**Background**

A supplier of handling trucks to paper mills, ports and printing works needs a diesel counterbalance forklift truck with an automatic drive and a rotating paper roll clamp. One seated driver takes rolls off lorries, stands them on end or lays them down, and stacks them. The same truck must also take ordinary forks for pallets. It works in halls and on uneven outdoor yards, in all weathers.

**Goals**

- Rated load of 3000 kg on forks, with its centre 500 mm from the carriage face.
- Carry a 1900 kg paper roll of 1000 mm diameter in the clamp.
- Grip rolls from 300 to 1150 mm in diameter and turn them to any angle.
- Lift by at least 2.7 m, at 0.35 m/s or more with the load. Never lower faster than 0.6 m/s.
- Tilt the load at least 5° forward and 10° back.
- Reach 15 km/h, and climb short 15 % ramps with the load, without the driver changing gear.
- The driver must see the load between the mast's uprights.

**Constraints**

- 300 trucks a year.
- Pass under a 2.4 m door with the load lowered.
- Outer turning radius of 2.8 m at most.
- Unladen mass of 5.3 t at most with the clamp, for the floors it crosses.
- Carriage to ISO 2328 class III, 508 mm high.
- Overhead guard to ISO 6055. Controls to ISO 3691-1: a roll must not be released by one accidental movement, and the truck must not drive or lift without its driver seated.
- 12 V electrical supply.
- Duty: one shift a day, with about 100 laden lifts to full height.
- Daily checks and engine service must not require removing the guard or the mast.

---

**What the loads ask**

Two loads size the truck. On forks, 3000 kg sits 930 mm ahead of the drive axle (430 to the carriage face plus 500), so it tips with 2.79 t·m. The 1900 kg roll sits 1310 mm ahead and tips with 2.49 t·m, and the heavy clamp comes on top. The two cases are close, so one counterweight serves both.

I put the drive axle close behind the load, the engine lengthwise under the seat and the iron over and behind the steer axle, on a 1700 mm wheelbase. The counterweight is estimated at 1650 kg. With its centre near 1.75 m behind the axle it gives about 2.9 t·m, and engine, frame and steer axle add to that. The whole truck comes to 4750 kg.

**Lifting 3 m under a 2.4 m door**

A single-stage mast would need 2.7 m of travel plus about half a metre for the carriage's rollers, so over 3.2 m. Three stages would pass the door, but they add rails in the driver's view and push the load forward. Two stages fit: the inner mast rises 1500 mm and two leaf chains double that to 3000 mm. The lift cylinders stand mostly behind the rails, because a central one would block the view.

The chains also double the force. Forks need 2 × 3000 × 9.81 = 59 kN, plus about 7 kN for the forks themselves, carriage and inner mast. Two 56 mm bores at 17.5 MPa give 86 kN. At 220 mm/s they take 65 l/min and the load rises at 0.44 m/s. A regulator on the low tie passes 70 l/min downward, which limits any load to 0.47 m/s.

The rails are 150 × 55 × 20 channels in S550, a weldable steel of 550 MPa yield. At full lift the carriage's top roller has left the rail and only 320 mm remains between the other two. Roll and clamp put about 36 kN on each roller. Line contact gives 0.418 √(36 000 × 206 000 / (30 × 54.8)) ≈ 890 MPa. The inner mast's own rollers are then only 305 mm apart and see about 1000 MPa by estimate. With the mast 6° forward their load grows by a fifth, which makes about 1100 MPa. S355 settles under repeated rolling only to about 800 MPa, so tracks made of it would flow in daily use. S550 settles up to 4 × 550 / √3 ≈ 1270 MPa, which leaves 15 %. The channels are therefore made of it, and so are the track bars welded to the inner rails, on which the head rollers run.

Two 80 mm tilt cylinders pull between the fenders and the outer rails. Full lift at 6° forward asks about 40 kN·m. The rod sides give 2 × 71 kN on an arm of about 0.5 m, which is 71 kN·m, and the arm hardly changes between 6° forward and 12° back.

**Holding paper without crushing it**

Sliding arms would need some 850 mm of guided travel to cover the roll sizes. Swinging arms need only pins and bushes. I use one short arm and one long arm, each of two fingers. The long fingers taper from about 100 mm deep to 44 mm at the pad, so they slip between standing rolls. The arms reach from 250 to 1300 mm, which leaves room for wrapped and out-of-round rolls.

On the rated roll, the long arm's two 90 mm cylinders at 16 MPa push with 204 kN on a 112 mm lever, or 22.9 kN·m. The grip's line passes 673 mm from the arm's pivot, so the pad presses with 34 kN. Two rubber-faced pads with a friction of 0.6 hold 41 kN against the roll's 18.6 kN. The short arm's own drive is limited to 80 bar and 22 kN, so it cannot overpower the long arm. Shut in, it holds about twice that.

The rotator is a toothed slewing ring driven by a self-holding worm box, rated at 6 kN·m. The rated roll's centre lies 70 mm off the axis and asks 18.6 × 0.07 = 1.3 kN·m, which leaves room for a roll picked up off centre. A rotary union carries the oil, so the clamp turns endlessly.

The lever alone can only grip. Opening also needs a button on its knob, which energises a normally closed valve.

**Driving and turning short**

A 39 kW diesel drives a torque converter and a powershift box with one gear each way. A hydrostatic drive would also spare the driver gear changes, but it adds a second high-pressure circuit. As an upper bound I take 7750 kg on a 15 % ramp with 2 % rolling resistance: 12.8 kN at a 353 mm wheel radius, or 2.25 kN·m a wheel. The converter gives up to 3.4 kN·m near stall, but only 1.13 kN·m continuously. Ramps must therefore be short.

The mast's feet grip the axle tubes. If the same 7750 kg all stood on this axle and came in at the mast's feet, each wheel would bend its tube with 38 kN × 185 mm = 7 kN·m. That is about 108 MPa in the 90 mm seat at the axle bowl, less than a third of S355's yield. Fatigue at the seat's shoulder is still to be worked out.

A 50° steering lock would swing the tail at about 3.1 m. One double-rod cylinder with short links turns the inner wheel 78° and the outer 54°, which brings the tail's radius to about 2.5 m. The cylinder gives 18 kN; steering at a standstill on a dry floor is to be tested. The steer axle rocks 3.2° each way, so all four wheels stay down until the ground twists by about 54 mm across the 970 mm rear track.

**Making 300 a year**

- Frame, mast, carriage and clamp are welded from laser-cut or flame-cut plate and sawn section. Bearing holes that must line up are bored after welding. Side skins and fenders are S235; the frame's main plates are S355. The mast's channels are rolled to order, about 77 t a year; they and their track bars are preheated for welding.
- The counterweight is sand cast in grey iron. Cored 20 mm slots part it into 58 mm ribs, so it is not one thick, slow-cooling block.
- Hubs are ductile iron and the axle bowl is cast steel. Half shafts and knuckles are forged in 42CrMo4, each in one piece with its flange or spindle.
- The hood is drawn from 1.5 mm sheet, with 3° of draft and 100 mm corners.
- The guard's rails are bent from 50 × 50 × 5 tube in S355. A 3 mm wall would lose a third of the plastic section (9 against 14 cm³), and the guard must absorb a falling load. The roof is 6 mm plate with 88 mm slots.
- Engine, transmission, cylinders, valves, bearings, wheels and seat are bought.

**Hoses, wiring, assembly and service**

Four clamp hoses and one electrical lead run over pulleys at the mast head. The hoses are clamped at the mast's mid tie and at the carriage. An interlock board in a sealed IP67 box reads the seat switch and releases drive, lift and starter.

The axle is shimmed into the welded frame, then transmission and engine are lowered in. Steer axle, engine bay, hood and counterweight follow, then mast, guard and wheels. The clamp hooks on last.

For service the hood swings up 60° with the seat. Two bolts free the floor hatch over converter and pump, and each tank has bolted covers.

**Check against the brief**

- 3000 kg on forks, 1900 kg roll: lift and tilt forces met. Stability isn't shown yet: the whole truck's moments, clamp included, must be summed, then tested on a tilting platform.
- Rolls of 300 to 1150 mm: met, 250 to 1300 mm. The pads are curved for the largest roll, so small ones touch on a narrow band and may be marked. They are light, so a lower clamp pressure for them must be added.
- Any roll angle: the rotator reaches it, once the clamp and its roll are lifted clear of the floor. A roll lying on the long arm can add about 9 kN, half its weight, to that arm's pad and drive the shut-in cylinders to some 20 MPa. They must be ordered for that, not for 16 MPa.
- Lift 2.7 m: met, 3.0 m. Speeds: met, 0.44 m/s up and 0.47 m/s down.
- Tilt: met, 6° and 12°.
- 15 km/h: met, 19 km/h. 15 % ramp: met for short climbs; cooling to be tested.
- View between the uprights: to be tested. Chains and hoses run in the window and leave about 150 mm clear in the middle.
- Height: met, 2.13 m over the tail lamps' visors.
- Turning radius: met, about 2.5 m.
- Mass: met, 4750 kg by estimate.
- ISO 2328 carriage: met, class III and 508 mm high. It takes forks once the clamp is off, but quick couplings for the clamp's hoses aren't in the model yet.
- 12 V: met, for battery, alternator and all consumers.
- All weathers: open. Rain reaches the driver through the roof's slots, so a clear cover must be added.
- ISO 6055: to be tested, above all where the guard's front legs stand on the fenders.
- ISO 3691-1: release button and seat interlock are provided; to be tested.
- 100 full lifts a day: met by estimate for the mast's tracks, which see about 1100 MPa at most and settle up to about 1270 MPa. The mast's welds have yet to be calculated for fatigue.
- Service access: met. Engine, air filter and battery lie under the hood, which opens with guard and mast in place.
- 300 a year: the processes suit it; not costed.

design.py (build123d, millimetres) builds the pieces and their assembly, and ends with product, the parts list, where each made piece names the folder of its shop programs. Its other words: bodies: what moves as one, the first standing still; joins: how the copies of a body hold; joints: a tree, each at 0 in the pose drawn; stops: copies that meet at the end of a range; loops: pins that close a linkage; couples: gears, screws, belts and cables; rolls: how it runs on the floor; springs: their two ends; cables: drawn only; order: each copy with the way it comes from, and how far; show: about six seconds of the product at work; along: threaded on before the wire is fixed; carries: the load of its use; yearly: how many are made in a year; spec: the ratings, loads, sizes and flows of such a product; drives: what moves each axis; tools: tool points with their payload. Part 1 of 7:

FILE: design.py
"""3 t diesel counterbalance forklift with a rotating paper roll clamp.

x points to the driver's right, y forward, z up; the origin lies on the floor under the drive axle.
Side plates are drawn in (y, z), cross plates in (x, z) and level plates in (x, y); turned pieces stand on z.
"""
import functools
import math
from types import SimpleNamespace

from build123d import *


# ---------------------------------------------------------------- sizes: wheels and axles
AXLE_Z, FRONT_TRACK, FRONT_TYRE_W = 353, 1000, 220  # 28x9-15 on a 7.00-15 rim
STEER_Y, STEER_Z, REAR_TRACK, REAR_TYRE_W = -1700, 295, 970, 175  # 6.50-10 on a divided 5.00F-10 rim
FRONT_LUGS, REAR_LUGS, WHEEL_STUDS = 26, 24, 6
FRONT_STUD_PCD, REAR_STUD_PCD, RIM_BOLT_PCD, SHAFT_BOLT_PCD = 205, 165, 210, 119
BOWL_R, BOWL_FACE_Y, BOWL_BOSS_X, BOSS_D, BOWL_BOLT_PCD = 150, -130, 175, 130, 264
TUBE_SEAT_D, JOURNAL_D, COLLAR_D, TUBE_BORE = 90, 95, 105, 49
FLANGE_T, FLANGE_SEAT_D, AXLE_SHIM_T, AXLE_BOLT_PCD, BRAKE_BOLT_PCD = 20, 100, 3, 200, 150  # the shims are chosen to suit the frame as welded
AXLE_BOLT_ANGLES, BRAKE_BOLT_ANGLES = (60, 120, 180, 240, 300), (30, 90, 150, 210, 270, 330)
HUB_SEAL_X, HUB_INNER_X, HUB_OUTER_X, HUB_FLANGE_X, HUB_FACE_X, HUB_NOSE_X = 443, 455, 530, 550, 570, 590
HALF_SHAFT_D, HALF_SHAFT_X, SHAFT_FLANGE_D, SHAFT_FLANGE_T, SHAFT_BOSS, DISC_T = 40, 39, 138, 12, (60, 4), 12
SPLINE_MODULE, SPLINE_TEETH, SPLINE_L, SHAFT_DOWEL_D = 1.5, 30, 46, 10
FORGE_DRAFT, FORGE_POINT = 5, 28  # on flat walls, and on the end of a round bar
KINGPIN_X, BEAM_GAP, BEAM_T, KNUCKLE_D, KNUCKLE_H = 375, 118.4, 20, 72, 96
STEER_ARM, STEER_LINK, STEER_OFFSET, STEER_TRAVEL = 120, 115, 65, 110  # 78 deg inner and 54 deg outer lock
STEER_ROD_X = KINGPIN_X - math.sqrt(STEER_LINK**2 - (STEER_ARM - STEER_OFFSET) ** 2)
BEAM_WEB_Y, BEAM_BACK_Y, TRUNNION_D, TRUNNION_BAR, SUPPORT_T = 10, -113, 50, 55, 50  # from the kingpin line
SUPPORT_Y, SUPPORT_BOLT_X, SUPPORT_R, ROCK = (81, -134), 59, 40, 3.2  # front faces of the supports
STEER_FEET = [(x, z) for x in (-110, 110) for z in (-30, 30)]
REAR_SEAL_X, REAR_INNER_X, REAR_OUTER_X, REAR_FLANGE_X, REAR_FACE_X, REAR_NOSE_X = 50, 58, 122, 100, 115, 150  # from the kingpin
FRONT_RELIEF_D, REAR_RELIEF_D, HUB_RELIEF = 105, 76, (6, 26)  # behind the inner cups, for cage and drift: its straight and whole depth
CAP_SEAT_D, CAP_SEAT_L = 94, 18  # so the wheel comes off over the hub cap

# ---------------------------------------------------------------- sizes: frame
MAIN_X, MAIN_T, SIDE_X, SKIN_T = 360, 15, 585, 5
TANK_X, TANK_OUT_X, SILL_X, SHELF_X = MAIN_X + MAIN_T, SIDE_X - SKIN_T, 505, 290
BELLY_Z, TUCK_Z, TUCK_X, STEP_Z, DECK_Z, TOWER_Z = 185, 330, 552, 465, 675, 930
NOSE_Y, CROSS_Y, WALL_Y, TOWER_Y, SEAM_Y = 125, -110, -1330, -1225, -1382
SILL_Y, DECK_T, CAP_T = -630, 8, 15
FENDER_R, FENDER_T, FENDER_Y = 420, 8, 275
FENDER_OUT = FENDER_R + FENDER_T
STEP_WALL = [(TANK_X + 2.9, -602), (SILL_X, -690), (SILL_X, -912), (TANK_OUT_X, -912)]  # its last leg shuts the tank under the sill
TREAD, TREAD_T, TREAD_AT = (150, 180, 18), 2, (504, -512)  # width, length and height
GRIP, GRIP_PITCH, GRIP_ROWS = (10, 6, 5), 24, (5, 7)  # a raised tooth's top, hole and height
POCKET, POCKET_X, POCKET_T = (-1340, -1250, 750, 875), 492, 3
NECK_AT, NECK_D, NECK_LEAN, NECK_LEG, NECK_THREAD = (-520, -1300, 772), 45, 45, 30, 10  # the diesel filler's bend, in the left pocket
TAIL_X, TAIL_T, TAIL_Y, TAIL_Z, TAIL_DECK_T, SEAT_Z, SHELF_Z, SHELF_T = 30, 20, -1900, 410, 25, 520, 600, 12
TAIL_END_T, WEIGHT_BOLTS = 30, [(-45, 465), (45, 465)]
TAIL_FOOT_Z, WALL_RIB = 280, (85, 25)  # the rib's depth and thickness
HORN_X, HORN_T, HORN_Y, HORN_Z = 355, 25, -1470, 660  # the counterweight's two front seats
TOWER_X, TOWER_T, TOWER_BACK = 455, 6, -1353
COVER_AT, TANK_COVER, TANK_OPENING, GASKET_T, DRAIN_AT = [(-530, 270), (-900, 270)], (190, 160, 6), (140, 110), 1.5, (-700, 201)  # suction in front, return behind
BAFFLE_Y, BAFFLE_Z, BAFFLE_T = -740, 400, 3
LEDGE, FLOOR_T, MAT_T, FLOOR_Y = (30, 10), 5, 5, (-665, -135)
FLOOR_SEAM_Y, FLOOR_LIP = -470, 35  # the pedals' plate lies before the seam and a hatch behind it
FLOOR_BOLTS = [(s * 343, y) for s in (-1, 1) for y in (-234, -400, -566)]
PEDALS = [(x, -430) for x in (-235, 15, 195)]  # inching, brake, accelerator
PEDAL_BOLTS, PEDAL_PIN_Z, MASTER_Z = [(-55, 20), (55, 20)], 22, 21

# ---------------------------------------------------------------- sizes: counterweight and hood
WEIGHT_Y, WEIGHT_FOOT, SKIRT_Z, LEDGE_Z = -1388, 198, 392, 403  # the mould parts at the skirt's top, so no groove runs over its ledge


def row(heights, *plan):
    """A line round the counterweight, from the front edge of its right side to the middle of its tail."""
    return [(x, y, z) for (x, y), z in zip([(plan[0], WEIGHT_Y), *plan[1:-1], (0, plan[-1])], heights if isinstance(heights, tuple) else [heights] * 8)]


SKIRT_ROWS = [
    row(WEIGHT_FOOT, 574, (574, -1600), (572, -1780), (555, -1928), (485, -2046), (346, -2118), (172, -2148), -2156),
    row(SKIRT_Z, 596, (596, -1600), (594, -1780), (576, -1938), (503, -2062), (358, -2137), (178, -2168), -2176),
    row(LEDGE_Z, 588, (588, -1600), (586, -1780), (568, -1934), (497, -2056), (354, -2130), (176, -2160), -2168)]
SHOULDER_ROWS = [  # the shoulder over each wheel runs out to the front and to the tail
    SKIRT_ROWS[-1],
    row((660, 660, 680, 668, 650, 640, 640, 640), 583, (582.5, -1600), (579.5, -1780), (562, -1931), (492, -2052), (351, -2125.4), (175, -2155.4), -2163.4),
    row((705, 708, 720, 708, 688, 674, 672, 672), 581.5, (580.5, -1600), (576, -1779), (556, -1927), (488, -2048), (350, -2124), (174.5, -2154), -2162),
    row((730, 734, 741, 731, 711, 694, 692, 692), 580.5, (577.5, -1600), (566, -1775), (538, -1917), (477, -2040), (349, -2121.5), (174, -2152), -2160),
    row((750, 752, 753, 744, 726, 712, 710, 710), 579.5, (574, -1600), (552, -1768), (507, -1900), (458, -2028), (348, -2118), (173, -2149), -2157)]
CROWN_ROWS = [
    SHOULDER_ROWS[-1],
    row((830, 830, 830, 830, 820, 810, 810, 810), 576, (570, -1600), (546, -1760), (499, -1886), (445, -2002), (336, -2086), (168, -2118), -2126),
    row(940, 571, (565, -1600), (538, -1748), (488, -1868), (428, -1968), (321, -2038), (160, -2070), -2078),
    row((990, 1010, 1016, 1018, 1020, 1024, 1026, 1026), 562, (555, -1600), (524, -1737), (474, -1850), (412, -1942), (308, -2011), (153, -2043), -2051),
    row((1022, 1044, 1055, 1060, 1064, 1067, 1068, 1068), 526, (518, -1595), (490, -1720), (446, -1824), (388, -1914), (290, -1982), (144, -2014), -2022),
    row((1056, 1070, 1078, 1083, 1085, 1086, 1087, 1087), 430, (446, -1580), (432, -1692), (398, -1783), (346, -1858), (254, -1920), (127, -1952), -1960),
    row(1096, 310, (325, -1550), (322, -1635), (300, -1708), (260, -1768), (190, -1816), (95, -1842), -1848)]
SWAGE = [(-1370, 553, 944), (-1600, 546, 950), (-1760, 513, 938), (-1880, 468, 912), (-1980, 428, 878), (-2040, 404, 854)]  # the foot of each upper flank: y, x and z
FLANK_LEAN, SWAGE_SLOPE = 7, 28
WHEEL_ARCH = [(-1354, 100), (-1354, 525, 260), (-1575, 660, 300), (-1830, 648, 330), (-2042, 445, 330), (-2062, 100)]  # it runs on from the side skin into the counterweight
ARCH_FLARE = [(600, 630), (488, 518, "arc"), (406, SKIRT_Z - 4), (370, 292, "arc"), (344, WEIGHT_FOOT - 10)]  # behind the wheel the tail is cut back to this line
TYRE_SWEEP = 352  # a steer tyre's room about its kingpin, with the axle rocked up to its stop
WEIGHT_RIB, WEIGHT_SLOT, WEIGHT_SLOTS, LINING = 58, 20, 7, 28  # cored slots part the iron into ribs, so that no wall passes 60
ROOM_ROWS = [  # the inside of the outer wall
    row(WEIGHT_FOOT - 10, 526, (526, -1600), (526, -1775), (514, -1917), (458, -2018), (334, -2080), (166, -2106), -2112),
    row(SKIRT_Z, 540, (540, -1600), (540, -1775), (528, -1922), (468, -2029), (340, -2094), (169, -2119), -2126),
    row(680, 534, (534, -1600), (533, -1775), (520, -1919), (464, -2025), (337, -2087), (168, -2112), -2118),
    row(725, 533, (533, -1600), (510, -1760), (469, -1886), (428, -2002), (333, -2076), (166, -2103), -2110),
    row(900, 527, (518, -1600), (484, -1745), (446, -1860), (402, -1956), (312, -2014), (156, -2042), -2049),
    row((975, 1002, 1012, 1018, 1020, 1024, 1024, 1024), 503, (496, -1600), (466, -1725), (430, -1832), (384, -1924), (294, -1978), (147, -2000), -2007),
    row(1046, 290, (318, -1550), (326, -1645), (312, -1728), (276, -1800), (206, -1862), (103, -1892), -1900)]
KEEL_X, BAY_X, BAY_Y, BAY_TOP, HATCH_Y, RECESS_Y = 130, 275, -1800, 960, -1540, -2030
OUTLET_Z, RECESS_Z, TOW_Z, TOW_Y, PIPE_Z, MOUTH_R = (733, 934), (416, 615), 290, -2100, 560, 8
SPOT_FACE = (50, 2)  # under the two bolts
HOOD_GAP, HINGE_SHIM = 4, (12.2, 22, 2.8)  # shims change sides to centre the hood
BUFFER_AT, BUFFER, BUFFER_BRACKET = (382, -708, 705), (30, 20, 35), (38, 5, 800)  # the rubber's diameter, height and stud; the bracket's width, thickness and top
HOOD_T, HOOD_X, HOOD_Y, HOOD_Z, HOOD_DRAFT, HOOD_CORNER, HOOD_EDGE = 1.5, 507, (-1335, -672), 1000, 3, 100, 65
HOOD_PIN, HOOD_OPEN, STAND_X, STAND_T = (-1320, 980), 60, 270, 10
STRUT_FOOT, STRUT_HEAD, ARM_X = (-1250, 720), (-1035, 965), STAND_X - STAND_T - 3
HANDLE_AT, LATCH_TRAVEL, STRIKER_Y, STRIKER_T = (-300, 790), 16, -726, 6
LATCH_SCREWS, LATCH_PLATE_T = [(0, -39), (0, 39)], 6
LATCH_WINDOW = (22.5, 30.5, 5)  # half its width and height, and its corners: 0.5 clear round the latch's body
SEAT_X, SLIDE_X, SLIDE_Y, SEAT_TRAVEL, SEAT_PEG_Y = -90, 150, (-1080, -770), 75, -925  # the seat slides 150 on its rails
SEAT_BOLTS = [(s * SLIDE_X, y) for s in (-1, 1) for y in (SLIDE_Y[1] - 20, SLIDE_Y[0] + 20)]
CUSHION_Z = 78  # a low seat: 978 under the roof, which is 910 from its index point
BELT_AT = (245, -1062, 52)  # the lap belt's anchors on the seat's frame

# ---------------------------------------------------------------- sizes: overhead guard and driver's station
GUARD_X, GUARD_LEAN, RAIL, RAIL_WALL, RAIL_BEND = 560, 3, 50, 5, 200  # walls and roof are sized for ISO 6055
COWL_Z, COWL_T, COWL_Y = 1100, 4, CROSS_Y - MAIN_T
RAIL_PATH = [(-145, COWL_Z + 4), (-145, 1370), (-395, 2020), (-1330, 2062)]
POST, POST_Y, POST_RAKE, FOOT_T = (120, 50, 4), -1297, 4, 12
FOOT_BOLTS = [(474, -1262), (474, -1338)]
COWL_BOLTS = [(x, 750) for x in (-285, -120, 120, 285)]
LEG_BOLTS, LEG_STAND_T = [(-104, 862), (-104, 1002)], 20
POST_SCREWS, POST_SLEEVE = [(-30, 1060), (30, 1060)], (130, 60, 4.5, 50)  # the sleeve's section, wall and height
HORN_AT = (-60, 720)
ROOF_T, ROOF_SLOTS, SLOT_PITCH, SLOT_W, SLOT_END_Y, TIE_Y = 6, 5, 158, 88, -800, -1285
FRONT_LAMP, TAIL_LAMP_X, BEACON, MIRROR = (425, -215, 1795), 243, (-392, -1284, 1780), (156, -490, 1865)
WHEEL_AT, COLUMN_RAKE, HANDWHEEL_D = (-130, -410, 1430), 20, 340
RAKE_SWING, RAKE_PIN_Z, RAKE_LOCK_Z, RAKE_PIN_D, RAKE_CHEEK_T = 6, -432, -375, 12, 8  # down the column from the handwheel
COLUMN_BOLTS = [(WHEEL_AT[0] + dx, z) for dx in (-65, 65) for z in (950, 1040)]
LEVER_X, LEVER_PIN, LEVER_D, LEVER_SWING = (175, 225, 275, 325), (-190, 1040), 14, 10
SOCKET_H, LEVER_SCREW_Z = 84, 70  # over the levers' pin
SOCKET, LEVER_BUSH, CRANK_R, CRANK_T, CHEEK_W, LEVER_SPACER = (26, 20), (16, 20), 35, 8, 10, (16.3, 25, 21.5)  # the socket's depth and width
CLEVIS, CLEVIS_PIN_D, LINK_ROD_L, SPOOL_EYE_Z, SPOOL_D = (20, 12, 20, 40), 10, 300, 690, 18  # DIN 71752 G10x20: its square; from the pin to jaw, slot's floor and end
LEVER_PATH = [(-190, 1092), (-190, 1170), (-275, 1405), (-400, 1440)]
VALVE, VALVE_BOLTS, PORT_Z, VALVE_WINDOW = ((100, 338), -215, (530, 652)), [(116, 545), (116, 638), (285, 640)], (572, 605), (138, 338, 553, 625)  # under the floor
RELEASE_L, TEE_AT = 60, (0, 568)
HANDBRAKE_PIN, HANDBRAKE_BOLTS = (-325, -290, 1040), [(-325, 930), (-325, 1010)]

# ---------------------------------------------------------------- sizes: engine bay
CRANK_Z, BELL_Y, BELL_D, BELL_BOLT_PCD, NOSE_AT, FAN_Z, FAN_D = 450, -700, 400, 372, -1230, 830, 416
BELL_SPIGOT, CONVERTER_PILOT = (340, 8), (32, 18)  # diameter and length
MOUNT_AT, MOUNT_H, BRACKET_T = (235, -1100, 430), 50, 15
PUMP_AT, PUMP_BOLTS = (225, -560, 470), [(0, -72), (0, 72)]
RADIATOR_BOLTS, SHROUD_Y, CORE, RADIATOR_TOP = [(s * 200, -1525) for s in (-1, 1)], -1350, (240, -1500, -1432), 1050  # the core's half width, back and front
FAN_GUARD_T, FAN_GUARD_SCREWS, FAN_GUARD_BORE, FAN_SLOT, FAN_SLOT_PITCH = 2, [(236, -45), (236, 45)], 84, (11, 66), (13, 70)  # from the fan's axis
SILENCER_AT, SILENCER_BOLTS = (0, -1690, 720), [(s * 150, -1580) for s in (-1, 1)]
COVER_Z, COVER_BOLTS = 1075, [(s * 190, -1445) for s in (-1, 1)]
BATTERY, BATTERY_BOLTS = (312, 487, -1185, -885, 205), [(335, -862), (335, -1208)]
FILTER_AT, FILTER_BOLTS = (-400, -1005, 815), [(-304, -930), (-304, -1090)]  # its cap looks forward, and the element comes out over the control box
BOX_AT, BOX, BOX_WALL, BOX_BOLTS = (-385, -785), (124, 104, 42), 3, [(50, 62), (50, -62)]  # inboard of the tank's wall
BOARD, BOARD_HOLES, BOARD_Z = (100, 80, 1.6), [(x, y) for x in (-45, 45) for y in (-35, 35)], 11
LID_SCREWS, BOX_SEAL = [(x, y) for x in (-57, 57) for y in (-47, 47)], (0.7, 2.3, 1.5, 2)  # the seal's edges from the outside, its groove's depth and its free height
PLUG, PLUG_Z = (62, 28, 28), 22  # the harness's plug on the inboard wall: width, height and length
FUSE_AT, FUSE_BOLTS, FILLER_AT, SENDER_AT = (395, -785), [(-60, -48), (-60, 48)], (405, -1270), (-462, -868)

# ---------------------------------------------------------------- sizes: mast and carriage
MAST_X, MAST_Y, MAST_Z, CHANNEL = 355, 135, (135, 2010), (150, 55, 20)
INNER_X, INNER_Y, INNER_H, RISE, STROKE = 295, 158, 1845, 100, 1500  # the inner mast stands RISE above its lowest place
MAST_H = MAST_Z[1] - MAST_Z[0]
INNER_TOP = MAST_Z[0] + RISE + INNER_H
ROLLER_D, ROLLER_BORE, ROLLER_W, RACE_D, STUB_COLLAR = 109.6, 55, 34, 80, 7.5
ROLLER_GAP, SIDE_ROLLER, SIDE_BORE, SIDE_FLOOR, SHIM_T, SIDE_PLAY = 40, (24, 16), 38, 9, 2, 0.3  # the shims are chosen at each roller for this play
OUTER_TRACK_Y, INNER_TRACK_Y, HEAD_ROLLER_Z = MAST_Y + CHANNEL[0] / 2, INNER_Y + CHANNEL[0] / 2, 1975
FOOT_ROLLER_UP, TRACK_UP = 35, 206  # the lower roller and the start of the track bar, over the inner rail's foot; at full lift 305 is left between the rollers
TRACK_W, TRACK_BEVELS = 35, (13, 4)  # the track bar's weld grooves, behind and in front
WINDOW_Z, WINDOW_R = HEAD_ROLLER_Z - 166, 6  # above it the outer rails' front flanges are open: the inner mast goes in there
FOOT_X, MAST_FOOT_T, CAP_BOLT_Y, CAP_H, SHELL_T, SHELL_LIP = 295, 40, 76, 45, 5, 2
LOW_TIE_Z, MID_TIE_Z, INNER_TIE_Z, YOKE_Z, TIE_T, YOKE_T, HEAD_T = 145, 880, 620, 1950, 40, 50, 40
LIFT_AT, LIFT_OD, LIFT_BORE, LIFT_ROD, LIFT_TOP = (250, 98), 70, 56, 45, 1835
REGULATOR, REGULATOR_BOLTS = (108, 188, 106, 146, 60), [(120, 116), (176, 116)]  # on the low tie
HOSE_CLAMP, CLAMP_HOSE_D, CLAMP_HOSE_PITCH = (53, 30, 26, 3), 16, 29  # DIN 3015-3 group 2: length, width, height and cover plate
SHEAVE_AT, SHEAVE_D, CHAIN_X, HOSE_X, LEAD_X, HANGER_X, HANGER_T = (140, 1955), 115, 183, 108, 80, 130, 30
CHAIN_W = 31  # leaf chain LH1244, 97.9 kN each: the two hold 6.1 times 3 t on forks with the carriage
CHAIN_R = SHEAVE_D / 2 + 9
TILT_X, TILT_FOOT, TILT_HEAD, TILT_RANGE, LUG_T, EYE_GAP = 412.5, (-276, 784), (215, 1008), (-6, 12), 20, 35
CARRIAGE_Y, CARRIAGE_Z, CARRIAGE_W, CARRIAGE_H = 430, 330, 1100, 508  # ISO 2328 class III
BAR, LIP, NOTCHES = (100, 50), (21.5, 17), (-450, -225, 0, 225, 450)  # ISO 2328 hook lip, its 20 deg flank
CHEEK_X, CHEEK_T, CARRIAGE_ROLLERS_Z, ANCHOR_Z = 210, 25, (345, 665, 840), 360  # the top roller leaves the rail at full lift, and 320 is left between the others
LIFT_STOP, STOP_RISE, OVERRUN = (45, 20, 20), 4, 10  # the carriage's lugs meet these blocks at the mast's head, so far past full lift
HOSE_BAR_Z, HOSE_BAR = 460, (30, 20)  # between the carriage's cheeks: its depth and thickness
ANCHOR_THREAD, ANCHOR_SET = 95, 30  # the chains are levelled by the anchors' nuts

# ---------------------------------------------------------------- sizes: roll clamp
CLAMP_Z, BASE_T, RING_H, FACE_T = 738, 25, 70, 25
RING_Y = CARRIAGE_Y + BASE_T
FACE_Y = RING_Y + RING_H
MODULE, RING_TEETH, PINION_TEETH, PINION_W, BACKLASH = 6, 84, 17, 46, 0.3
PINION_Z = CLAMP_Z + MODULE * (RING_TEETH + PINION_TEETH) / 2
RING_INNER_PCD, RING_OUTER_PCD, RING_BOLTS, UNION_BOLT_PCD = 376, 458, 12, 170
RING_SEAT, RING_INNER_D, RING_OUTER_D = 2, (340, 416), (416.2, 484)  # the rings sit so deep in milled seats
WORM_CENTRES = 125  # from the worm to its wheel: 1500 N m at the pinion
HOOK_X, HOOK_W, HOOK_BOLT_X, HOOK_BOLT_Z, LOWER_BOLTS_Z, LOWER_HOOK_H = 350, 80, 22, 20, (12, 42), 56
FINGER, RIB_T, FRAME_RIB_T, ARM_SKIN_T, ARM_PLAY = (105, 340), 15, 20, 8, 3  # a finger's edges, from the rotator's axis
FINGER_H, FINGER_MID = FINGER[1] - FINGER[0], sum(FINGER) / 2
FRAME_H = FINGER_H - 2 * (RIB_T + ARM_PLAY)  # a pair of the frame's ribs lies between a finger's ears
FACE_D, FACE_TOP, FRAME_BACK, FRAME_SKIN_T = 680, FINGER_MID + FRAME_H / 2, (235, 125), 6  # half the inner and the outer rib's edge on the faceplate
FRAME_FRONT, FRAME_SKIN_X, SOCKET_HOLE = ((153, 1362), 656), (-300, 318), 40  # the frame's front is rolled round the largest roll
ARM_SHIM, PAD_SHIM, PIVOT_D, LUG_PLAY = (40.5, 70, 2.5), (20.2, 28, 1), 64, 1.5  # the shims are chosen to take up the arms' and pads' play
EAR_R, TAIL_R, FOOT_R = 45, 38, 40  # round an arm's pivot, its cylinder's pin, and the cylinder's foot
LONG_PIN, LONG_TAIL, LONG_BASE, LONG_PAD, LONG_RANGE = (378, 700), (348, 590), (-375, 658), (590, 1455), (-25, 55)
SHORT_PIN, SHORT_TAIL, SHORT_BASE, SHORT_PAD, SHORT_RANGE = (-408, 893), (-398, 790), (-155, 732), (-455, 1172), (-10, 15)
# The arms grip rolls of 250 (long arm 53 deg, short arm -10 deg) to 1300 (long arm -21 deg, short arm 12 deg).
PAD_H, PAD_T, PAD_OFFSET, LONG_PAD_W, SHORT_PAD_W = 790, 15, 25, (-130, 175), (-50, 130)
PAD_R, FACING_T, PAD_TURN, LONG_SWING, SHORT_SWING = 650, 6, 18, (-46, 0), (-2, 40)  # the long pad rests on its stop, turned in
PAD_PIN_D, PAD_BUSH, PAD_LUG, PAD_TUBE_D = 20, (20.1, 23, RIB_T), (22, 26), 42.4  # a lug's radius and half its foot
# A place on a long finger is a run back from the pad's pin, and a radius about the pad's centre.
LONG_INSIDE, LONG_OUTSIDE, TONGUE = [(50, 673.5), (150, 672.5), (785, 659)], [(30, 717), (400, 748), (700, 762)], 850
LINK_SLOT, WINDOW, LONG_TIES, LONG_EYE_AT = (235, 28), (536, 56), [(308, 704), (710, 711)], (234, 701)  # the slot's end and height; the window's middle and size
LINK_AT, LINK_GUIDE, SPRING_BAR, LINK_BAR_D = (85, 684), (205, 700), (544, 722), 10
PAD_LINK_T, LINK_DOWEL, LINK_FORK, LINK_EYE = 8, (8, 24), (11, 50), (62, 12)  # the fork's half width and end, and the spring's eye, from the guide
LINK_SPRING = (3.5, 24, 51, 215)  # wire, outside, coils and free length: it pulls with 200 to 330 N
SHORT_INSIDE, SHORT_PLATE_T, SHORT_OUTSIDE, SKIN_NOTCH = [(-390, 945), (-439, 1140)], 20, [(-478, 785), (-452, 1077)], (54, 66, 100)  # the notch's depth, and half its height at floor and mouth
TIP_RIB_T, TIP_RIB_Z, TIP_BACK, WEB_HOLLOW = 25, 60, 21, (95, 135)  # the ribs' inner faces from a finger's middle; the web's rear edge along the plate
SHORT_TIES, SHORT_EYE_AT, TIE_D = [(-428, 965), SHORT_TAIL], (-440, 993), 48.3
TIE_SLEEVE, PAD_BLOCK = (48.6, 57, 110), (23, 70, 14, 50)  # the block's ends along the pad, its height and its thickness
ROLL_AT = (70, 1310)  # the middle of the rated roll

# ---------------------------------------------------------------- sizes: pins and standard parts
PIN_D, ARM_PIN_D, PIN_PLAY, PIN_HEAD, PIN_HEAD_T, KEEPER_R, PRESS = 30, 40, 0.08, 32, 8, 8, 0.04
DOWEL_D = 20
E_CLIPS = {10: (8, 16, 1), 16: (12, 23, 1.3)}  # DIN 6799, by shaft: groove, outside, thickness
PLUG_D, NIPPLE_D = 18, 6  # M18x1.5 and M6
AXLE_WASHER, WEIGHT_WASHER, SHROUD_WASHER = (17, 30, 3), (25, 44, 4), (6.4, 18, 1)  # bore, diameter, thickness
JIG_HOLE = 7  # by which wide plates are screwed to the mill and the welding jig
PITCH = {3: 0.5, 4: 0.7, 6: 1, 8: 1.25, 10: 1.5, 12: 1.75, 14: 2, 16: 2, 18: 1.5, 20: 2.5, 24: 3, 32: 1.5, 45: 2, 48: 2}
CLEAR = {3: 3.4, 4: 4.5, 6: 6.6, 8: 9, 10: 11, 12: 13.5, 16: 17.5, 20: 22, 24: 26}
HEXAGON = {6: (10, 4, 5.2), 8: (13, 5.3, 6.8), 10: (16, 6.4, 8.4), 12: (18, 7.5, 10.8), 14: (21, 8.8, 12.8), 16: (24, 10, 14.8), 20: (30, 12.5, 18), 24: (36, 15, 21.5)}  # flats, head, nut

SIDES = (-1, 1)
CUT, KEEP = Mode.SUBTRACT, Mode.INTERSECT
RIGHT, LEFT, FRONT, REAR, UP, DOWN = (1, 0, 0), (-1, 0, 0), (0, 1, 0), (0, -1, 0), (0, 0, 1), (0, 0, -1)


# ================================================================ sketches and features
def polar(r, angle, about=(0, 0)):
    return about[0] + r * math.cos(math.radians(angle)), about[1] + r * math.sin(math.radians(angle))


def circle_of(pcd, count, first=0, about=(0, 0)):
    """The places of a bolt circle."""
    return [polar(pcd / 2, first + 360 * k / count, about) for k in range(count)]


def swung(point, about, angle):
    """A point after a turn about another."""
    return polar(math.dist(point, about), heading(about, point) + angle, about)


def heading(a, b):
    return math.degrees(math.atan2(b[1] - a[1], b[0] - a[0]))


def line_through(corners, closed):
    """Edges through corners (u, v), rounded corners (u, v, radius) and middles of arcs (u, v, "arc")."""
    spots, count, stops = [Vector(c[0], c[1]) for c in corners], len(corners), []
    for k, (corner, spot) in enumerate(zip(corners, spots)):
        radius = corner[2] if len(corner) > 2 else 0
        if radius and radius != "arc":
            back, on = (spots[k - 1] - spot).normalized(), (spots[(k + 1) % count] - spot).normalized()
            half = math.radians(back.get_angle(on)) / 2
            middle = spot + (back + on).normalized() * (radius / math.sin(half) - radius)
            stops += [(spot + back * radius / math.tan(half), False), (middle, True), (spot + on * radius / math.tan(half), False)]
        else:
            stops.append((spot, radius == "arc"))
    stops += stops[:closed]
    edges = []
    for k, (spot, middle) in enumerate(stops[:-1]):
        if middle:
            edges.append(Edge.make_three_point_arc(stops[k - 1][0], spot, stops[k + 1][0]))
        elif not stops[k + 1][1] and (stops[k + 1][0] - spot).length > 1e-6:
            edges.append(Edge.make_line(spot, stops[k + 1][0]))
    return Wire(edges)


def outline(*corners):
    """A sketch in the XY plane that faces +z."""
    face = Face(line_through(corners, True))
    return face if face.normal_at().Z > 0 else -face


def both(*half):
    """A sketch that is symmetric about its v axis, from its right half."""
    return outline(*half, *[(-c[0], *c[1:]) for c in half[::-1] if c[0]])


def slab(u0, u1, v0, v1, r=0):
    return outline((u0, v0, r), (u1, v0, r), (u1, v1, r), (u0, v1, r))


def disc(at, d):
    return Pos(*at) * Face(Wire.make_circle(d / 2))


def hexagon(flats):
    return outline(*circle_of(flats / math.cos(math.radians(30)), 6))


def belt(*wheels):
    """The sketch inside a taut line round circles (u, v, radius), anticlockwise; a radius of 0 is a corner, a negative one is hollow."""
    ways = [heading(a, b) + math.degrees(math.asin((a[2] - b[2]) / math.dist(a[:2], b[:2]))) - 90 for a, b in zip(wheels, wheels[1:] + wheels[:1])]
    corners = []
    for k, (u, v, r) in enumerate(wheels):
        sweep = (ways[k] - ways[k - 1]) % 360 - 360 * (r < 0)
        corners += [polar(r, ways[k - 1], (u, v)), (*polar(r, ways[k - 1] + sweep / 2, (u, v)), "arc"), polar(r, ways[k], (u, v))] if r else [(u, v)]
    return outline(*corners)


def band(path, t):
    """The section of bent sheet that lies to the right of a path; a corner (u, v, radius) gives the inside radius."""
    near, far = [], []
    for k, corner in enumerate(path):
        before, after = heading(*path[max(k - 1, 0):][:2]), heading(*path[min(k, len(path) - 2):][:2])
        turn = (after - before + 180) % 360 - 180
        radii = () if len(corner) < 3 else (corner[2], corner[2] + t)[:: 1 if turn > 0 else -1]
        near.append((*corner[:2], *radii[:1]))
        far.append((*polar(t / math.cos(math.radians(turn / 2)), before + turn / 2 - 90, corner), *radii[1:]))
    return outline(*near, *far[::-1])


def arc_centre(points):
    arc = Edge.make_three_point_arc(*points)
    return tuple(arc.arc_center)[:2], arc.radius


def arc_band(points, t):
    """The section of rolled plate on an arc through three points; a positive t lies outside it."""
    centre, radius = arc_centre(points)
    a, b, c = (polar(radius + t, heading(centre, p), centre) for p in points)
    return outline(points[0], (*points[1], "arc"), points[2], c, (*b, "arc"), a)


ROOT_FILLET = [(0, 0.39), (0.12, 0.155), (0.4, 0.03)]  # as the hob leaves it on a small wheel: height and width, in modules


def gear(teeth, module=MODULE, backlash=BACKLASH):
    """Involute teeth at 20 deg, one tooth on +x."""
    pitch_r = module * teeth / 2
    base_r, root_r, tip_r = pitch_r * math.cos(math.radians(20)), pitch_r - 1.25 * module, pitch_r + module
    involute = lambda r: math.tan(a := math.acos(min(base_r / r, 1))) - a
    half = lambda r: math.degrees((math.pi * module / 2 - backlash) / (2 * pitch_r) + involute(pitch_r) - involute(r))
    start = max(base_r, root_r)
    radii = [start + (tip_r - start) * k / 4 for k in range(5)]
    corners = []
    for k in range(teeth):
        for side in SIDES:
            flank = [(*polar(r, 360 * k / teeth + side * half(r)), *["arc"] * (i % 2)) for i, r in enumerate(radii)]
            root = [polar(r := root_r + up * module, 360 * k / teeth + side * (half(start) + math.degrees(out * module / r))) for up, out in ROOT_FILLET if root_r < start]
            corners += ([*root[:1], *[(*p, "arc") for p in root[1:2]], *root[2:]] + flank)[::-side]
    return outline(*corners)


def side(x):
    """The plane of a side plate: (y, z), thickness toward +x."""
    return Plane.YZ.offset(x).location


def cross(y):
    """The plane of a cross plate: (x, z), thickness toward the rear."""
    return Plane.XZ.offset(-y).location


def level(z):
    return Pos(0, 0, z)


def block(xs, ys, zs, r=0, mode=Mode.ADD):
    """A block between limits, all its edges rounded by r."""
    solid = Solid.make_box(*(abs(b - a) for a, b in (xs, ys, zs)), Plane((min(xs), min(ys), min(zs))))
    add(solid.fillet(r, solid.edges()) if r else solid, mode=mode)


def rod(d, a, b, mode=Mode.ADD):
    way = Vector(b) - Vector(a)
    add(Solid.make_cylinder(d / 2, way.length, Plane(a, z_dir=way)), mode=mode)


def holes(d, points, plane=Location(), depth=None):
    """Holes at points of a plane: right through, or from the plane to a depth along its normal."""
    start, length = (-3000, 6000) if depth is None else (min(depth, 0), abs(depth))
    add([plane * Pos(*p, start) * Solid.make_cylinder(d / 2, length) for p in points], mode=CUT)


def turned(*corners, on=Location(), mode=Mode.ADD):
    """A body of revolution from its half section (r, z), about the z axis of a place."""
    add(on * Solid.revolve(Plane.XZ * outline(*corners), 360, Axis.Z), mode=mode)


def ring(bore, d, z0, z1, edge=0):
    """A ring with chamfered edges."""
    r, out = bore / 2, d / 2
    if edge:
        turned((r + edge, z0), (out - edge, z0), (out, z0 + edge), (out, z1 - edge), (out - edge, z1), (r + edge, z1), (r, z1 - edge), (r, z0 + edge))
    else:
        turned((r, z0), (out, z0), (out, z1), (r, z1))


def flange(a, b, t, path):
    """Bends on from the edge a to b of a sheet that lies on z = 0, to the left of that edge; path: its top face as (out, up)."""
    way = (Vector(b) - Vector(a)).normalized()
    extrude(Plane((*a, t), x_dir=(way.Y, -way.X, 0), z_dir=-way) * band([(0, 0), *path], t), math.dist(a, b), dir=way)


def pipe(d, corners, plane=Location(), mode=Mode.ADD):
    """A round bar along a flat path with rounded corners."""
    path = plane * line_through(corners, False)
    add(Solid.sweep(Face(Wire.make_circle(d / 2, Plane(path @ 0, z_dir=path % 0))), path), mode=mode)


def tapped(d, points, plane, depth, pitch=None):
    """Tapped holes of a bought unit, from a plane to a depth along its normal."""
    ends = lambda p, z: tuple((plane * Pos(*p, z)).position)
    return [{"male": False, "d": d, "pitch": pitch or PITCH[d], "from": ends(p, 0), "to": ends(p, depth)} for p in points]


def tap(threads):
    ways = [Vector(t["to"]) - Vector(t["from"]) for t in threads]
    add([Solid.make_cylinder(t["d"] / 2, way.length, Plane(t["from"], z_dir=way)) for t, way in zip(threads, ways)], mode=CUT)


def keeper(pin, d, angle):
    """Where the screw through a pin's head stands."""
    return polar(d / 2 + KEEPER_R, angle, pin)


def mirrored(part):
    with BuildPart() as other:
        add(part.mirror(Plane.YZ))
    return other.part


# ================================================================ frame: a weldment of laser-cut plate with a tank in each side
AXLE_BOLTS = [polar(AXLE_BOLT_PCD / 2, a) for a in AXLE_BOLT_ANGLES]
BRAKE_BOLTS = [polar(BRAKE_BOLT_PCD / 2, a) for a in BRAKE_BOLT_ANGLES]
LEAD_WAY, BRAKE_WAY = (-250, 610), (-142, AXLE_Z)
EXHAUST_WAY, STEER_WAY, FITTING_D, SUCTION_D, FITTING_H = (215, 550), (115, 460), 32, 48, 12
TANK_BOLTS = [(y, z) for y in (-83, 0, 83) for z in (-68, 0, 68) if y or z]
COVER_X, FITTING_NOSE = MAIN_X - GASKET_T - TANK_COVER[2], 30
SILL_ANGLE = heading((SILL_Y, STEP_Z), (TOWER_Y, TOWER_Z))


def on_fender(y):
    return y, AXLE_Z + math.sqrt(FENDER_OUT**2 - y**2)


def about_cover(length, height, *_):
    return slab(-length / 2, length / 2, -height / 2, height / 2, 15)


def make_main_plate():
    r = COLLAR_D / 2 + 1
    with BuildPart() as plate:
        extrude(outline((NOSE_Y, 215, 30), (NOSE_Y, AXLE_Z - r), (0, AXLE_Z - r), (-r, AXLE_Z, "arc"), (0, AXLE_Z + r), (NOSE_Y, AXLE_Z + r),
                        (NOSE_Y, AXLE_Z + FENDER_OUT), (COWL_Y, AXLE_Z + FENDER_OUT), (-190, 745, 60), (-330, 745, 100), (-600, DECK_Z - DECK_T, 100),
                        (WALL_Y, DECK_Z - DECK_T), (WALL_Y, BELLY_Z), (-100, BELLY_Z)), MAIN_T)
        holes(CLEAR[16], AXLE_BOLTS, Pos(0, AXLE_Z))
        holes(24, [BRAKE_WAY])
        for place in COVER_AT:
            extrude(Pos(*place) * about_cover(*TANK_OPENING), MAIN_T, mode=CUT)
            holes(8, TANK_BOLTS, Pos(*place))
        holes(PLUG_D, [DRAIN_AT])
    return plate.part


def tank_cover(fitting):
    """Shuts a tank's clean-out opening; a strainer or the return filter comes out with it."""
    with BuildPart() as cover:
        extrude(about_cover(*TANK_COVER), TANK_COVER[2])
        holes(CLEAR[8], TANK_BOLTS)
        holes(fitting, [(0, 0)])
    return cover.part


def make_tank_cover():
    return tank_cover(FITTING_D)


def make_suction_cover():
    return tank_cover(SUCTION_D)


def make_tank_baffle():
    """Returning oil must rise over it, and gives off its air, before it reaches the strainer; its cut corner lets the tank drain."""
    floor, tuck = BELLY_Z + SKIN_T, math.radians(heading((TUCK_X, BELLY_Z), (SIDE_X, TUCK_Z))) / 2
    with BuildPart() as baffle:
        extrude(outline((TANK_X, BAFFLE_Z), (TANK_X, floor + 20), (TANK_X + 20, floor), (TUCK_X - SKIN_T * math.tan(tuck), floor, 9),
                        (TANK_OUT_X, TUCK_Z + SKIN_T * math.tan(math.pi / 4 - tuck), 9), (TANK_OUT_X, BAFFLE_Z)), BAFFLE_T)
    return baffle.part


def make_tank_gasket():
    with BuildPart() as gasket:
        extrude(about_cover(*TANK_COVER) - about_cover(*TANK_OPENING), GASKET_T)
        holes(CLEAR[8], TANK_BOLTS)
    return gasket.part


def make_tank_fitting():
    with BuildPart() as fitting:
        extrude(hexagon(41), FITTING_H)
        rod(FITTING_D, (0, 0, -FITTING_NOSE), (0, 0, 0))
        holes(24, [(0, 0)], depth=-FITTING_NOSE)
    return fitting.part


def make_suction_fitting():
    """Its bore of 38 passes the pump's 74 l/min at 1.1 m/s."""
    with BuildPart() as fitting:
        extrude(hexagon(60), FITTING_H)
        rod(SUCTION_D, (0, 0, -FITTING_NOSE), (0, 0, 0))
        holes(38, [(0, 0)])
    return fitting.part


def tank_filter(length, d=60, thread=FITTING_D):
    """Bought: an element that screws on the inner end of a tank fitting."""
    seat, r = -TANK_COVER[2], thread / 2
    with BuildPart() as element:
        turned((r, seat), (r + 6, seat), (r + 6, -FITTING_NOSE), (d / 2, -FITTING_NOSE), (d / 2, -length, 5), (0, -length), (0, 4 - length), (r, 4 - length))
    return element.part


def make_fuel_sender():
    with BuildPart() as sender:
        extrude(hexagon(30), 22)
        turned((0, -460), (7, -460), (7, -12), (PLUG_D / 2, -12), (PLUG_D / 2, 0), (0, 0))
    return sender.part


def make_front_cross_member():
    """Carries the control valve behind it, whose work ports look forward through a window."""
    x, z = LEAD_WAY
    with BuildPart() as plate:
        extrude(slab(-MAIN_X, MAIN_X, 520, AXLE_Z + FENDER_OUT), MAIN_T)
        extrude([slab(x - 75, x + 75, z - 45, z + 45, 30), slab(*VALVE_WINDOW, 12)], MAIN_T, mode=CUT)
        holes(12, COWL_BOLTS)
        holes(CLEAR[10], VALVE_BOLTS)
        holes(8, [HORN_AT, TEE_AT])
    return plate.part


def make_rear_wall():
    """It shuts both tanks, so its ends follow the inside of the skins."""
    top, tuck = DECK_Z - DECK_T, math.radians(heading((TUCK_X, BELLY_Z), (SIDE_X, TUCK_Z))) / 2
    bends = (TUCK_X - SKIN_T * math.tan(tuck), BELLY_Z + SKIN_T, 9), (TANK_OUT_X, TUCK_Z + SKIN_T * math.tan(math.pi / 4 - tuck), 9)
    with BuildPart() as plate:
        extrude(both(*bends, (TANK_OUT_X, top), (ARM_X - 5, top), (ARM_X - 5, SHELF_Z)), MAIN_T)
        holes(60, [EXHAUST_WAY])
        holes(30, [(s * STEER_WAY[0], STEER_WAY[1]) for s in SIDES])
    return plate.part


def make_wall_rib():
    """In line with the tail plates' lower edges: it leads their thrust to the main plates, as the radiator shelf does their pull."""
    depth, t = WALL_RIB
    with BuildPart() as rib:
        extrude(both((MAIN_X, WALL_Y), (MAIN_X, WALL_Y + depth + 60), (MAIN_X - 100, WALL_Y + depth, 60)), t)
    return rib.part


def make_shelf_gusset():
    with BuildPart() as gusset:
        extrude(outline((215, WALL_Y), (MAIN_X, WALL_Y), (MAIN_X, WALL_Y + 160), (MAIN_X - 15, WALL_Y + 160), (215, WALL_Y + 12)), SHELF_T)
    return gusset.part


def make_weight_horn():
    """Carries a main plate on behind the rear wall, into a slot of the counterweight."""
    y = WALL_Y - MAIN_T
    with BuildPart() as horn:
        extrude(outline((y, SEAT_Z), (y, HORN_Z), (HORN_Y + 25, HORN_Z), (HORN_Y, HORN_Z - 10), (HORN_Y, HORN_Z - 45)), HORN_T)
    return horn.part


def make_right_side_skin():
    front, pocket = -FENDER_OUT, slab(*POCKET, 12)
    step = -math.sqrt(FENDER_OUT**2 - (STEP_Z - AXLE_Z) ** 2)
    with BuildPart() as skin:
        extrude(cross(-300) * band([(SIDE_X, TOWER_Z), (SIDE_X, TUCK_Z, 8), (TUCK_X, BELLY_Z, 8), (TANK_X, BELLY_Z)], SKIN_T), 1200)
        extrude(side(TANK_X) * outline((front, 100), (front, AXLE_Z), (*polar(FENDER_OUT, 172, (0, AXLE_Z)), "arc"), (step, STEP_Z), (SILL_Y, STEP_Z), (TOWER_Y, TOWER_Z),
                                       (SEAM_Y, TOWER_Z), (SEAM_Y, 100)), 300, mode=KEEP)
        extrude(side(TANK_X) * outline(*WHEEL_ARCH), 300, mode=CUT)
        extrude(side(TANK_OUT_X) * pocket, SKIN_T, mode=CUT)
    return skin.part


def make_left_side_skin():
    return mirrored(make_right_side_skin())


def make_right_fender():
    tuck = TUCK_X + (SIDE_X - TUCK_X) * 0.05
    with BuildPart() as fender:
        extrude(side(TANK_X) * band([(FENDER_Y, AXLE_Z + FENDER_OUT), (-FENDER_OUT, AXLE_Z + FENDER_OUT, FENDER_R), (-FENDER_OUT, BELLY_Z)][::-1], FENDER_T), SIDE_X - TANK_X)
        extrude(cross(-380) * outline((tuck, BELLY_Z), (SIDE_X, TUCK_Z), (SIDE_X + 1, TUCK_Z), (SIDE_X + 1, BELLY_Z)), 60, mode=CUT)
        extrude(level(700) * outline((SIDE_X, FENDER_Y - 60), (*polar(60, 45, (SIDE_X - 60, FENDER_Y - 60)), "arc"), (SIDE_X - 60, FENDER_Y), (SIDE_X, FENDER_Y)), 100, mode=CUT)
    return fender.part


def make_left_fender():
    return mirrored(make_right_fender())


def make_step_plate():
    """Roofs the front of a tank, and meets the fender."""
    front = -math.sqrt(FENDER_OUT**2 - (STEP_Z - SKIN_T - AXLE_Z) ** 2)
    with BuildPart() as plate:
        extrude(outline((TANK_X, front), (TANK_OUT_X, front), (TANK_OUT_X, -925), (SILL_X - 20, -925), (SILL_X - 20, -705), (TANK_X, -630)), SKIN_T)
    return plate.part


GRIPS = [tuple(place.position)[:2] for place in GridLocations(GRIP_PITCH, GRIP_PITCH, *GRIP_ROWS)]


def tread_channel():
    width, length, height = TREAD
    x = width / 2
    with BuildPart() as channel_:
        extrude(cross(0) * band([(-x, 0), (-x, height, TREAD_T), (x, height, TREAD_T), (x, 0)], TREAD_T), length / 2, both=True)
    return channel_.part


def make_step_tread():
    """A raised channel; its teeth are pierced cones that bite on a boot and drain."""
    (top, hole, rise), z = GRIP, TREAD[2]
    cone = Solid.make_cone(top / 2 + rise, top / 2, rise)
    with BuildPart() as tread:
        add(tread_channel())
        add([Pos(*p, z) * cone for p in GRIPS])
        add([Pos(*p, z - TREAD_T) * cone for p in GRIPS], mode=CUT)
        holes(hole, GRIPS)
    return tread.part

def make_step_wall():
    with BuildPart() as wall:
        extrude(band([STEP_WALL[0], *[(*corner, 8) for corner in STEP_WALL[1:3]], STEP_WALL[3]], SKIN_T), DECK_Z - DECK_T - STEP_Z)
    return wall.part


def make_sill():
    with BuildPart() as strip:
        extrude(slab(SKIN_T / math.tan(math.radians(180 - SILL_ANGLE)), math.dist((SILL_Y, STEP_Z), (TOWER_Y, TOWER_Z)), 0, TANK_OUT_X - SILL_X), SKIN_T)
    return strip.part


def tank_top(side_, screws):
    """The lid of a tank, with a shelf toward the engine; screws: its holes by size."""
    with BuildPart() as plate:
        corners = [(SHELF_X, -685), (TANK_X, -685), (TANK_X, -600), STEP_WALL[1], (SILL_X, -910), (TANK_OUT_X, -910), (TANK_OUT_X, TOWER_BACK), (SHELF_X, TOWER_BACK)]
        extrude(outline(*[(side_ * x, y) for x, y in corners]), DECK_T)
        for d, points in screws.items():
            holes(d, points)
    return plate.part


def make_fuel_tank_top():
    return tank_top(-1, {8: FILTER_BOLTS, 6: [(BOX_AT[0] + x, BOX_AT[1] + y) for x, y in BOX_BOLTS], PLUG_D: [SENDER_AT], NECK_D: [NECK_AT[:2]]})


def make_oil_tank_top():
    return tank_top(1, {8: BATTERY_BOLTS, 6: [(FUSE_AT[0] + x, FUSE_AT[1] + y) for x, y in FUSE_BOLTS], 50: [FILLER_AT]})


TOWER_FRONT = TOWER_Y - 3.2


def make_tower():
    """With the side skin it makes a box under a rear post, which stands on the tank and the rear wall."""
    with BuildPart() as tower:
        extrude(band([(TANK_OUT_X, TOWER_BACK), (TOWER_X, TOWER_BACK, 10), (TOWER_X, TOWER_FRONT, 10), (TANK_OUT_X, TOWER_FRONT)], TOWER_T), TOWER_Z - CAP_T - DECK_Z)
    return tower.part


def make_tower_cap():
    with BuildPart() as plate:
        extrude(slab(TOWER_X, TANK_OUT_X, SEAM_Y, TOWER_FRONT), CAP_T)
        holes(12, FOOT_BOLTS)
    return plate.part


POCKET_WALL = [(TANK_OUT_X, POCKET[1] + 12), (POCKET_X, POCKET[1] - 12, 4), (POCKET_X, POCKET[0] - 2, 4), (TANK_OUT_X, POCKET[0] - 2)]
NECK_MOUTH = polar(NECK_LEG, 90 + NECK_LEAN, NECK_AT[::2])


def make_right_pocket():
    """The recess in the side, drawn from above and about its own middle height."""
    with BuildPart() as pocket:
        extrude(band(POCKET_WALL, POCKET_T), (POCKET[3] - POCKET[2]) / 2 + 12, both=True)
    return pocket.part


def make_left_pocket():
    return mirrored(make_right_pocket())


def make_pocket_tray():
    """Floor or roof of a pocket."""
    with BuildPart() as tray:
        extrude(outline(*POCKET_WALL), POCKET_T)
    return tray.part


def make_filler_tray():
    """The left pocket's floor, seal-welded round the filler's neck: spilt diesel runs down the outside of the truck."""
    with BuildPart() as tray:
        add(make_pocket_tray())
        holes(NECK_D + 0.4, [(-NECK_AT[0], NECK_AT[1])])
    return tray.part


def make_filler_neck():
    x, y, z = NECK_AT
    path = [(x, DECK_Z - DECK_T), (x, z, NECK_D), NECK_MOUTH]
    with BuildPart() as neck:
        pipe(NECK_D, path, cross(y))
        pipe(NECK_D - 6, path, cross(y), CUT)
    return neck.part


def make_fuel_cap():
    r = NECK_D / 2
    with BuildPart() as cap:
        turned((r, -NECK_THREAD), (r + 5, -NECK_THREAD), (r + 5, 7, 3), (0, 7), (0, 0), (r, 0))
        block((-r, r), (-5, 5), (2, 21), 3)  # grip
    return cap.part


def make_tilt_lug():
    r = 38
    rear, front = on_fender(TILT_FOOT[0] - r), on_fender(-185)
    with BuildPart() as lug:
        extrude(belt((*TILT_FOOT, r), (*rear, 0), (*front, 0)), LUG_T)
        holes(2 * FENDER_OUT, [(0, AXLE_Z)])
        holes(PIN_D, [TILT_FOOT])
        holes(8, [keeper(TILT_FOOT, PIN_D, 270)])
    return lug.part


def make_lug_spacer():
    """Between two tilt lugs: it leads the outer one's pull to the main plate."""
    with BuildPart() as spacer:
        extrude(slab(TILT_FOOT[0] - 38, -195, 600, 742), EYE_GAP)
        holes(2 * FENDER_OUT, [(0, AXLE_Z)])
    return spacer.part


def make_tail_plate():
    y = WALL_Y - MAIN_T
    with BuildPart() as plate:
        extrude(outline((y, TAIL_FOOT_Z), (-1540, TAIL_Z), (-1540, TAIL_Z + TAIL_DECK_T), (TAIL_Y, TAIL_Z + TAIL_DECK_T), (TAIL_Y, SEAT_Z), (-1770, SEAT_Z, 20), (-1690, SHELF_Z), (y, SHELF_Z)), TAIL_T)
    return plate.part


SUPPORT_BOLTS = [(s * SUPPORT_BOLT_X, STEER_Y + y - SUPPORT_T / 2) for y in SUPPORT_Y for s in SIDES]


def make_tail_deck():
    with BuildPart() as plate:
        extrude(slab(-90, 90, TAIL_Y, -1540), TAIL_DECK_T)
        holes(16, SUPPORT_BOLTS)
    return plate.part


def make_tail_end():
    with BuildPart() as plate:
        extrude(slab(-90, 90, TAIL_Z, SEAT_Z, 6), TAIL_END_T)
        holes(24, WEIGHT_BOLTS)
    return plate.part


def make_radiator_shelf():
    y, wing = WALL_Y - MAIN_T, SEAM_Y - 1
    with BuildPart() as plate:
        extrude(both((250, WALL_Y), (250, y), (HORN_X, y), (HORN_X, wing), (262, wing, 6), (250, -1560, 30), (180, -1690, 30)), SHELF_T)
        holes(8, RADIATOR_BOLTS + SILENCER_BOLTS)
    return plate.part


def make_engine_bracket():
    x, y, _ = MOUNT_AT
    with BuildPart() as plate:
        extrude(belt((x, y, 45), (MAIN_X, y - 90, 0), (MAIN_X, y + 90, 0)), BRACKET_T)
        holes(CLEAR[12], [(x, y)])
    return plate.part


def make_floor_ledge():
    with BuildPart() as bar:
        extrude(slab(0, LEDGE[0], 0, LEDGE[1]), (FLOOR_Y[1] - FLOOR_Y[0]) / 2, both=True)
        holes(8, [(MAIN_X - x, y - sum(FLOOR_Y) / 2) for x, y in FLOOR_BOLTS if x > 0], cross(0))
    return bar.part


def make_hood_stand():
    top = DECK_Z - DECK_T
    with BuildPart() as stand:
        extrude(belt((*HOOD_PIN, 16), (WALL_Y - MAIN_T, top, 0), (WALL_Y, top, 0), (WALL_Y, SHELF_Z + SHELF_T, 0), (WALL_Y + 55, top, 0)), STAND_T)
        holes(10, [HOOD_PIN])
    return stand.part


def make_strut_lug():
    with BuildPart() as lug:
        extrude(belt((*STRUT_FOOT, 16), (WALL_Y, DECK_Z - DECK_T, 0), (WALL_Y, SHELF_Z + SHELF_T, 0)), STAND_T)
        holes(10, [STRUT_FOOT])
    return lug.part


SPOOL_X, SPOOL_Y = [x - (SOCKET[1] + CRANK_T) / 2 for x in LEVER_X], LEVER_PIN[0] + CRANK_R
HANDBRAKE_WAY, FLOOR_FOLD = (-305, -185), 2 * FLOOR_T
FLOOR_NOTCHES = [(-322, -288, -200), (-185, -30, -210), (SPOOL_X[0] - 17, SPOOL_X[-1] + 17, -178)]  # open to the front, for parking cables, steering hoses and spools
PEDAL_WAYS = [(x + u, y + v) for (x, y), (u, v) in zip(PEDALS, ((-46, 130), (-46, 130), (0, 100)))]
WAY_D = 22


def floor_panel(back, front, folds):
    """A panel between the ledges; the edges in folds (-1 behind, 1 in front) are bent down to stiffen it."""
    edges, span = {s: y - s * FLOOR_FOLD * (s in folds) for s, y in zip(SIDES, (back, front))}, MAIN_X - LEDGE[0] - 8
    with BuildPart() as panel:
        extrude(slab(2 - MAIN_X, MAIN_X - 2, *edges.values(), 10), FLOOR_T)
        for s in folds:
            flange((s * span, edges[s]), (-s * span, edges[s]), FLOOR_T, [(FLOOR_FOLD, 0, FLOOR_T), (FLOOR_FOLD, -FLOOR_LIP)])
        holes(CLEAR[8], FLOOR_BOLTS)
    return panel.part


def make_floor_plate():
    with BuildPart() as plate:
        add(floor_panel(FLOOR_SEAM_Y + 1, FLOOR_Y[1], [-1]))
        extrude([slab(*notch, FLOOR_Y[1] + 30, 12) for notch in FLOOR_NOTCHES], FLOOR_T, mode=CUT)
        holes(CLEAR[8], [(x + u, y + v) for x, y in PEDALS for u, v in PEDAL_BOLTS])
        holes(WAY_D, PEDAL_WAYS)
    return plate.part


def make_floor_hatch():
    """Over converter and pump; nothing passes through it, and two bolts free it."""
    return floor_panel(FLOOR_Y[0], FLOOR_SEAM_Y - 1, SIDES)


def make_floor_mat():
    with BuildPart() as mat:
        extrude(slab(-325, 325, FLOOR_Y[0] + FLOOR_FOLD + 1, FLOOR_SEAM_Y - FLOOR_FOLD - 2, 25), MAT_T)
        holes(14, [(x, y) for x in range(-280, 281, 70) for y in range(-623, -500, 55)])
    return mat.part
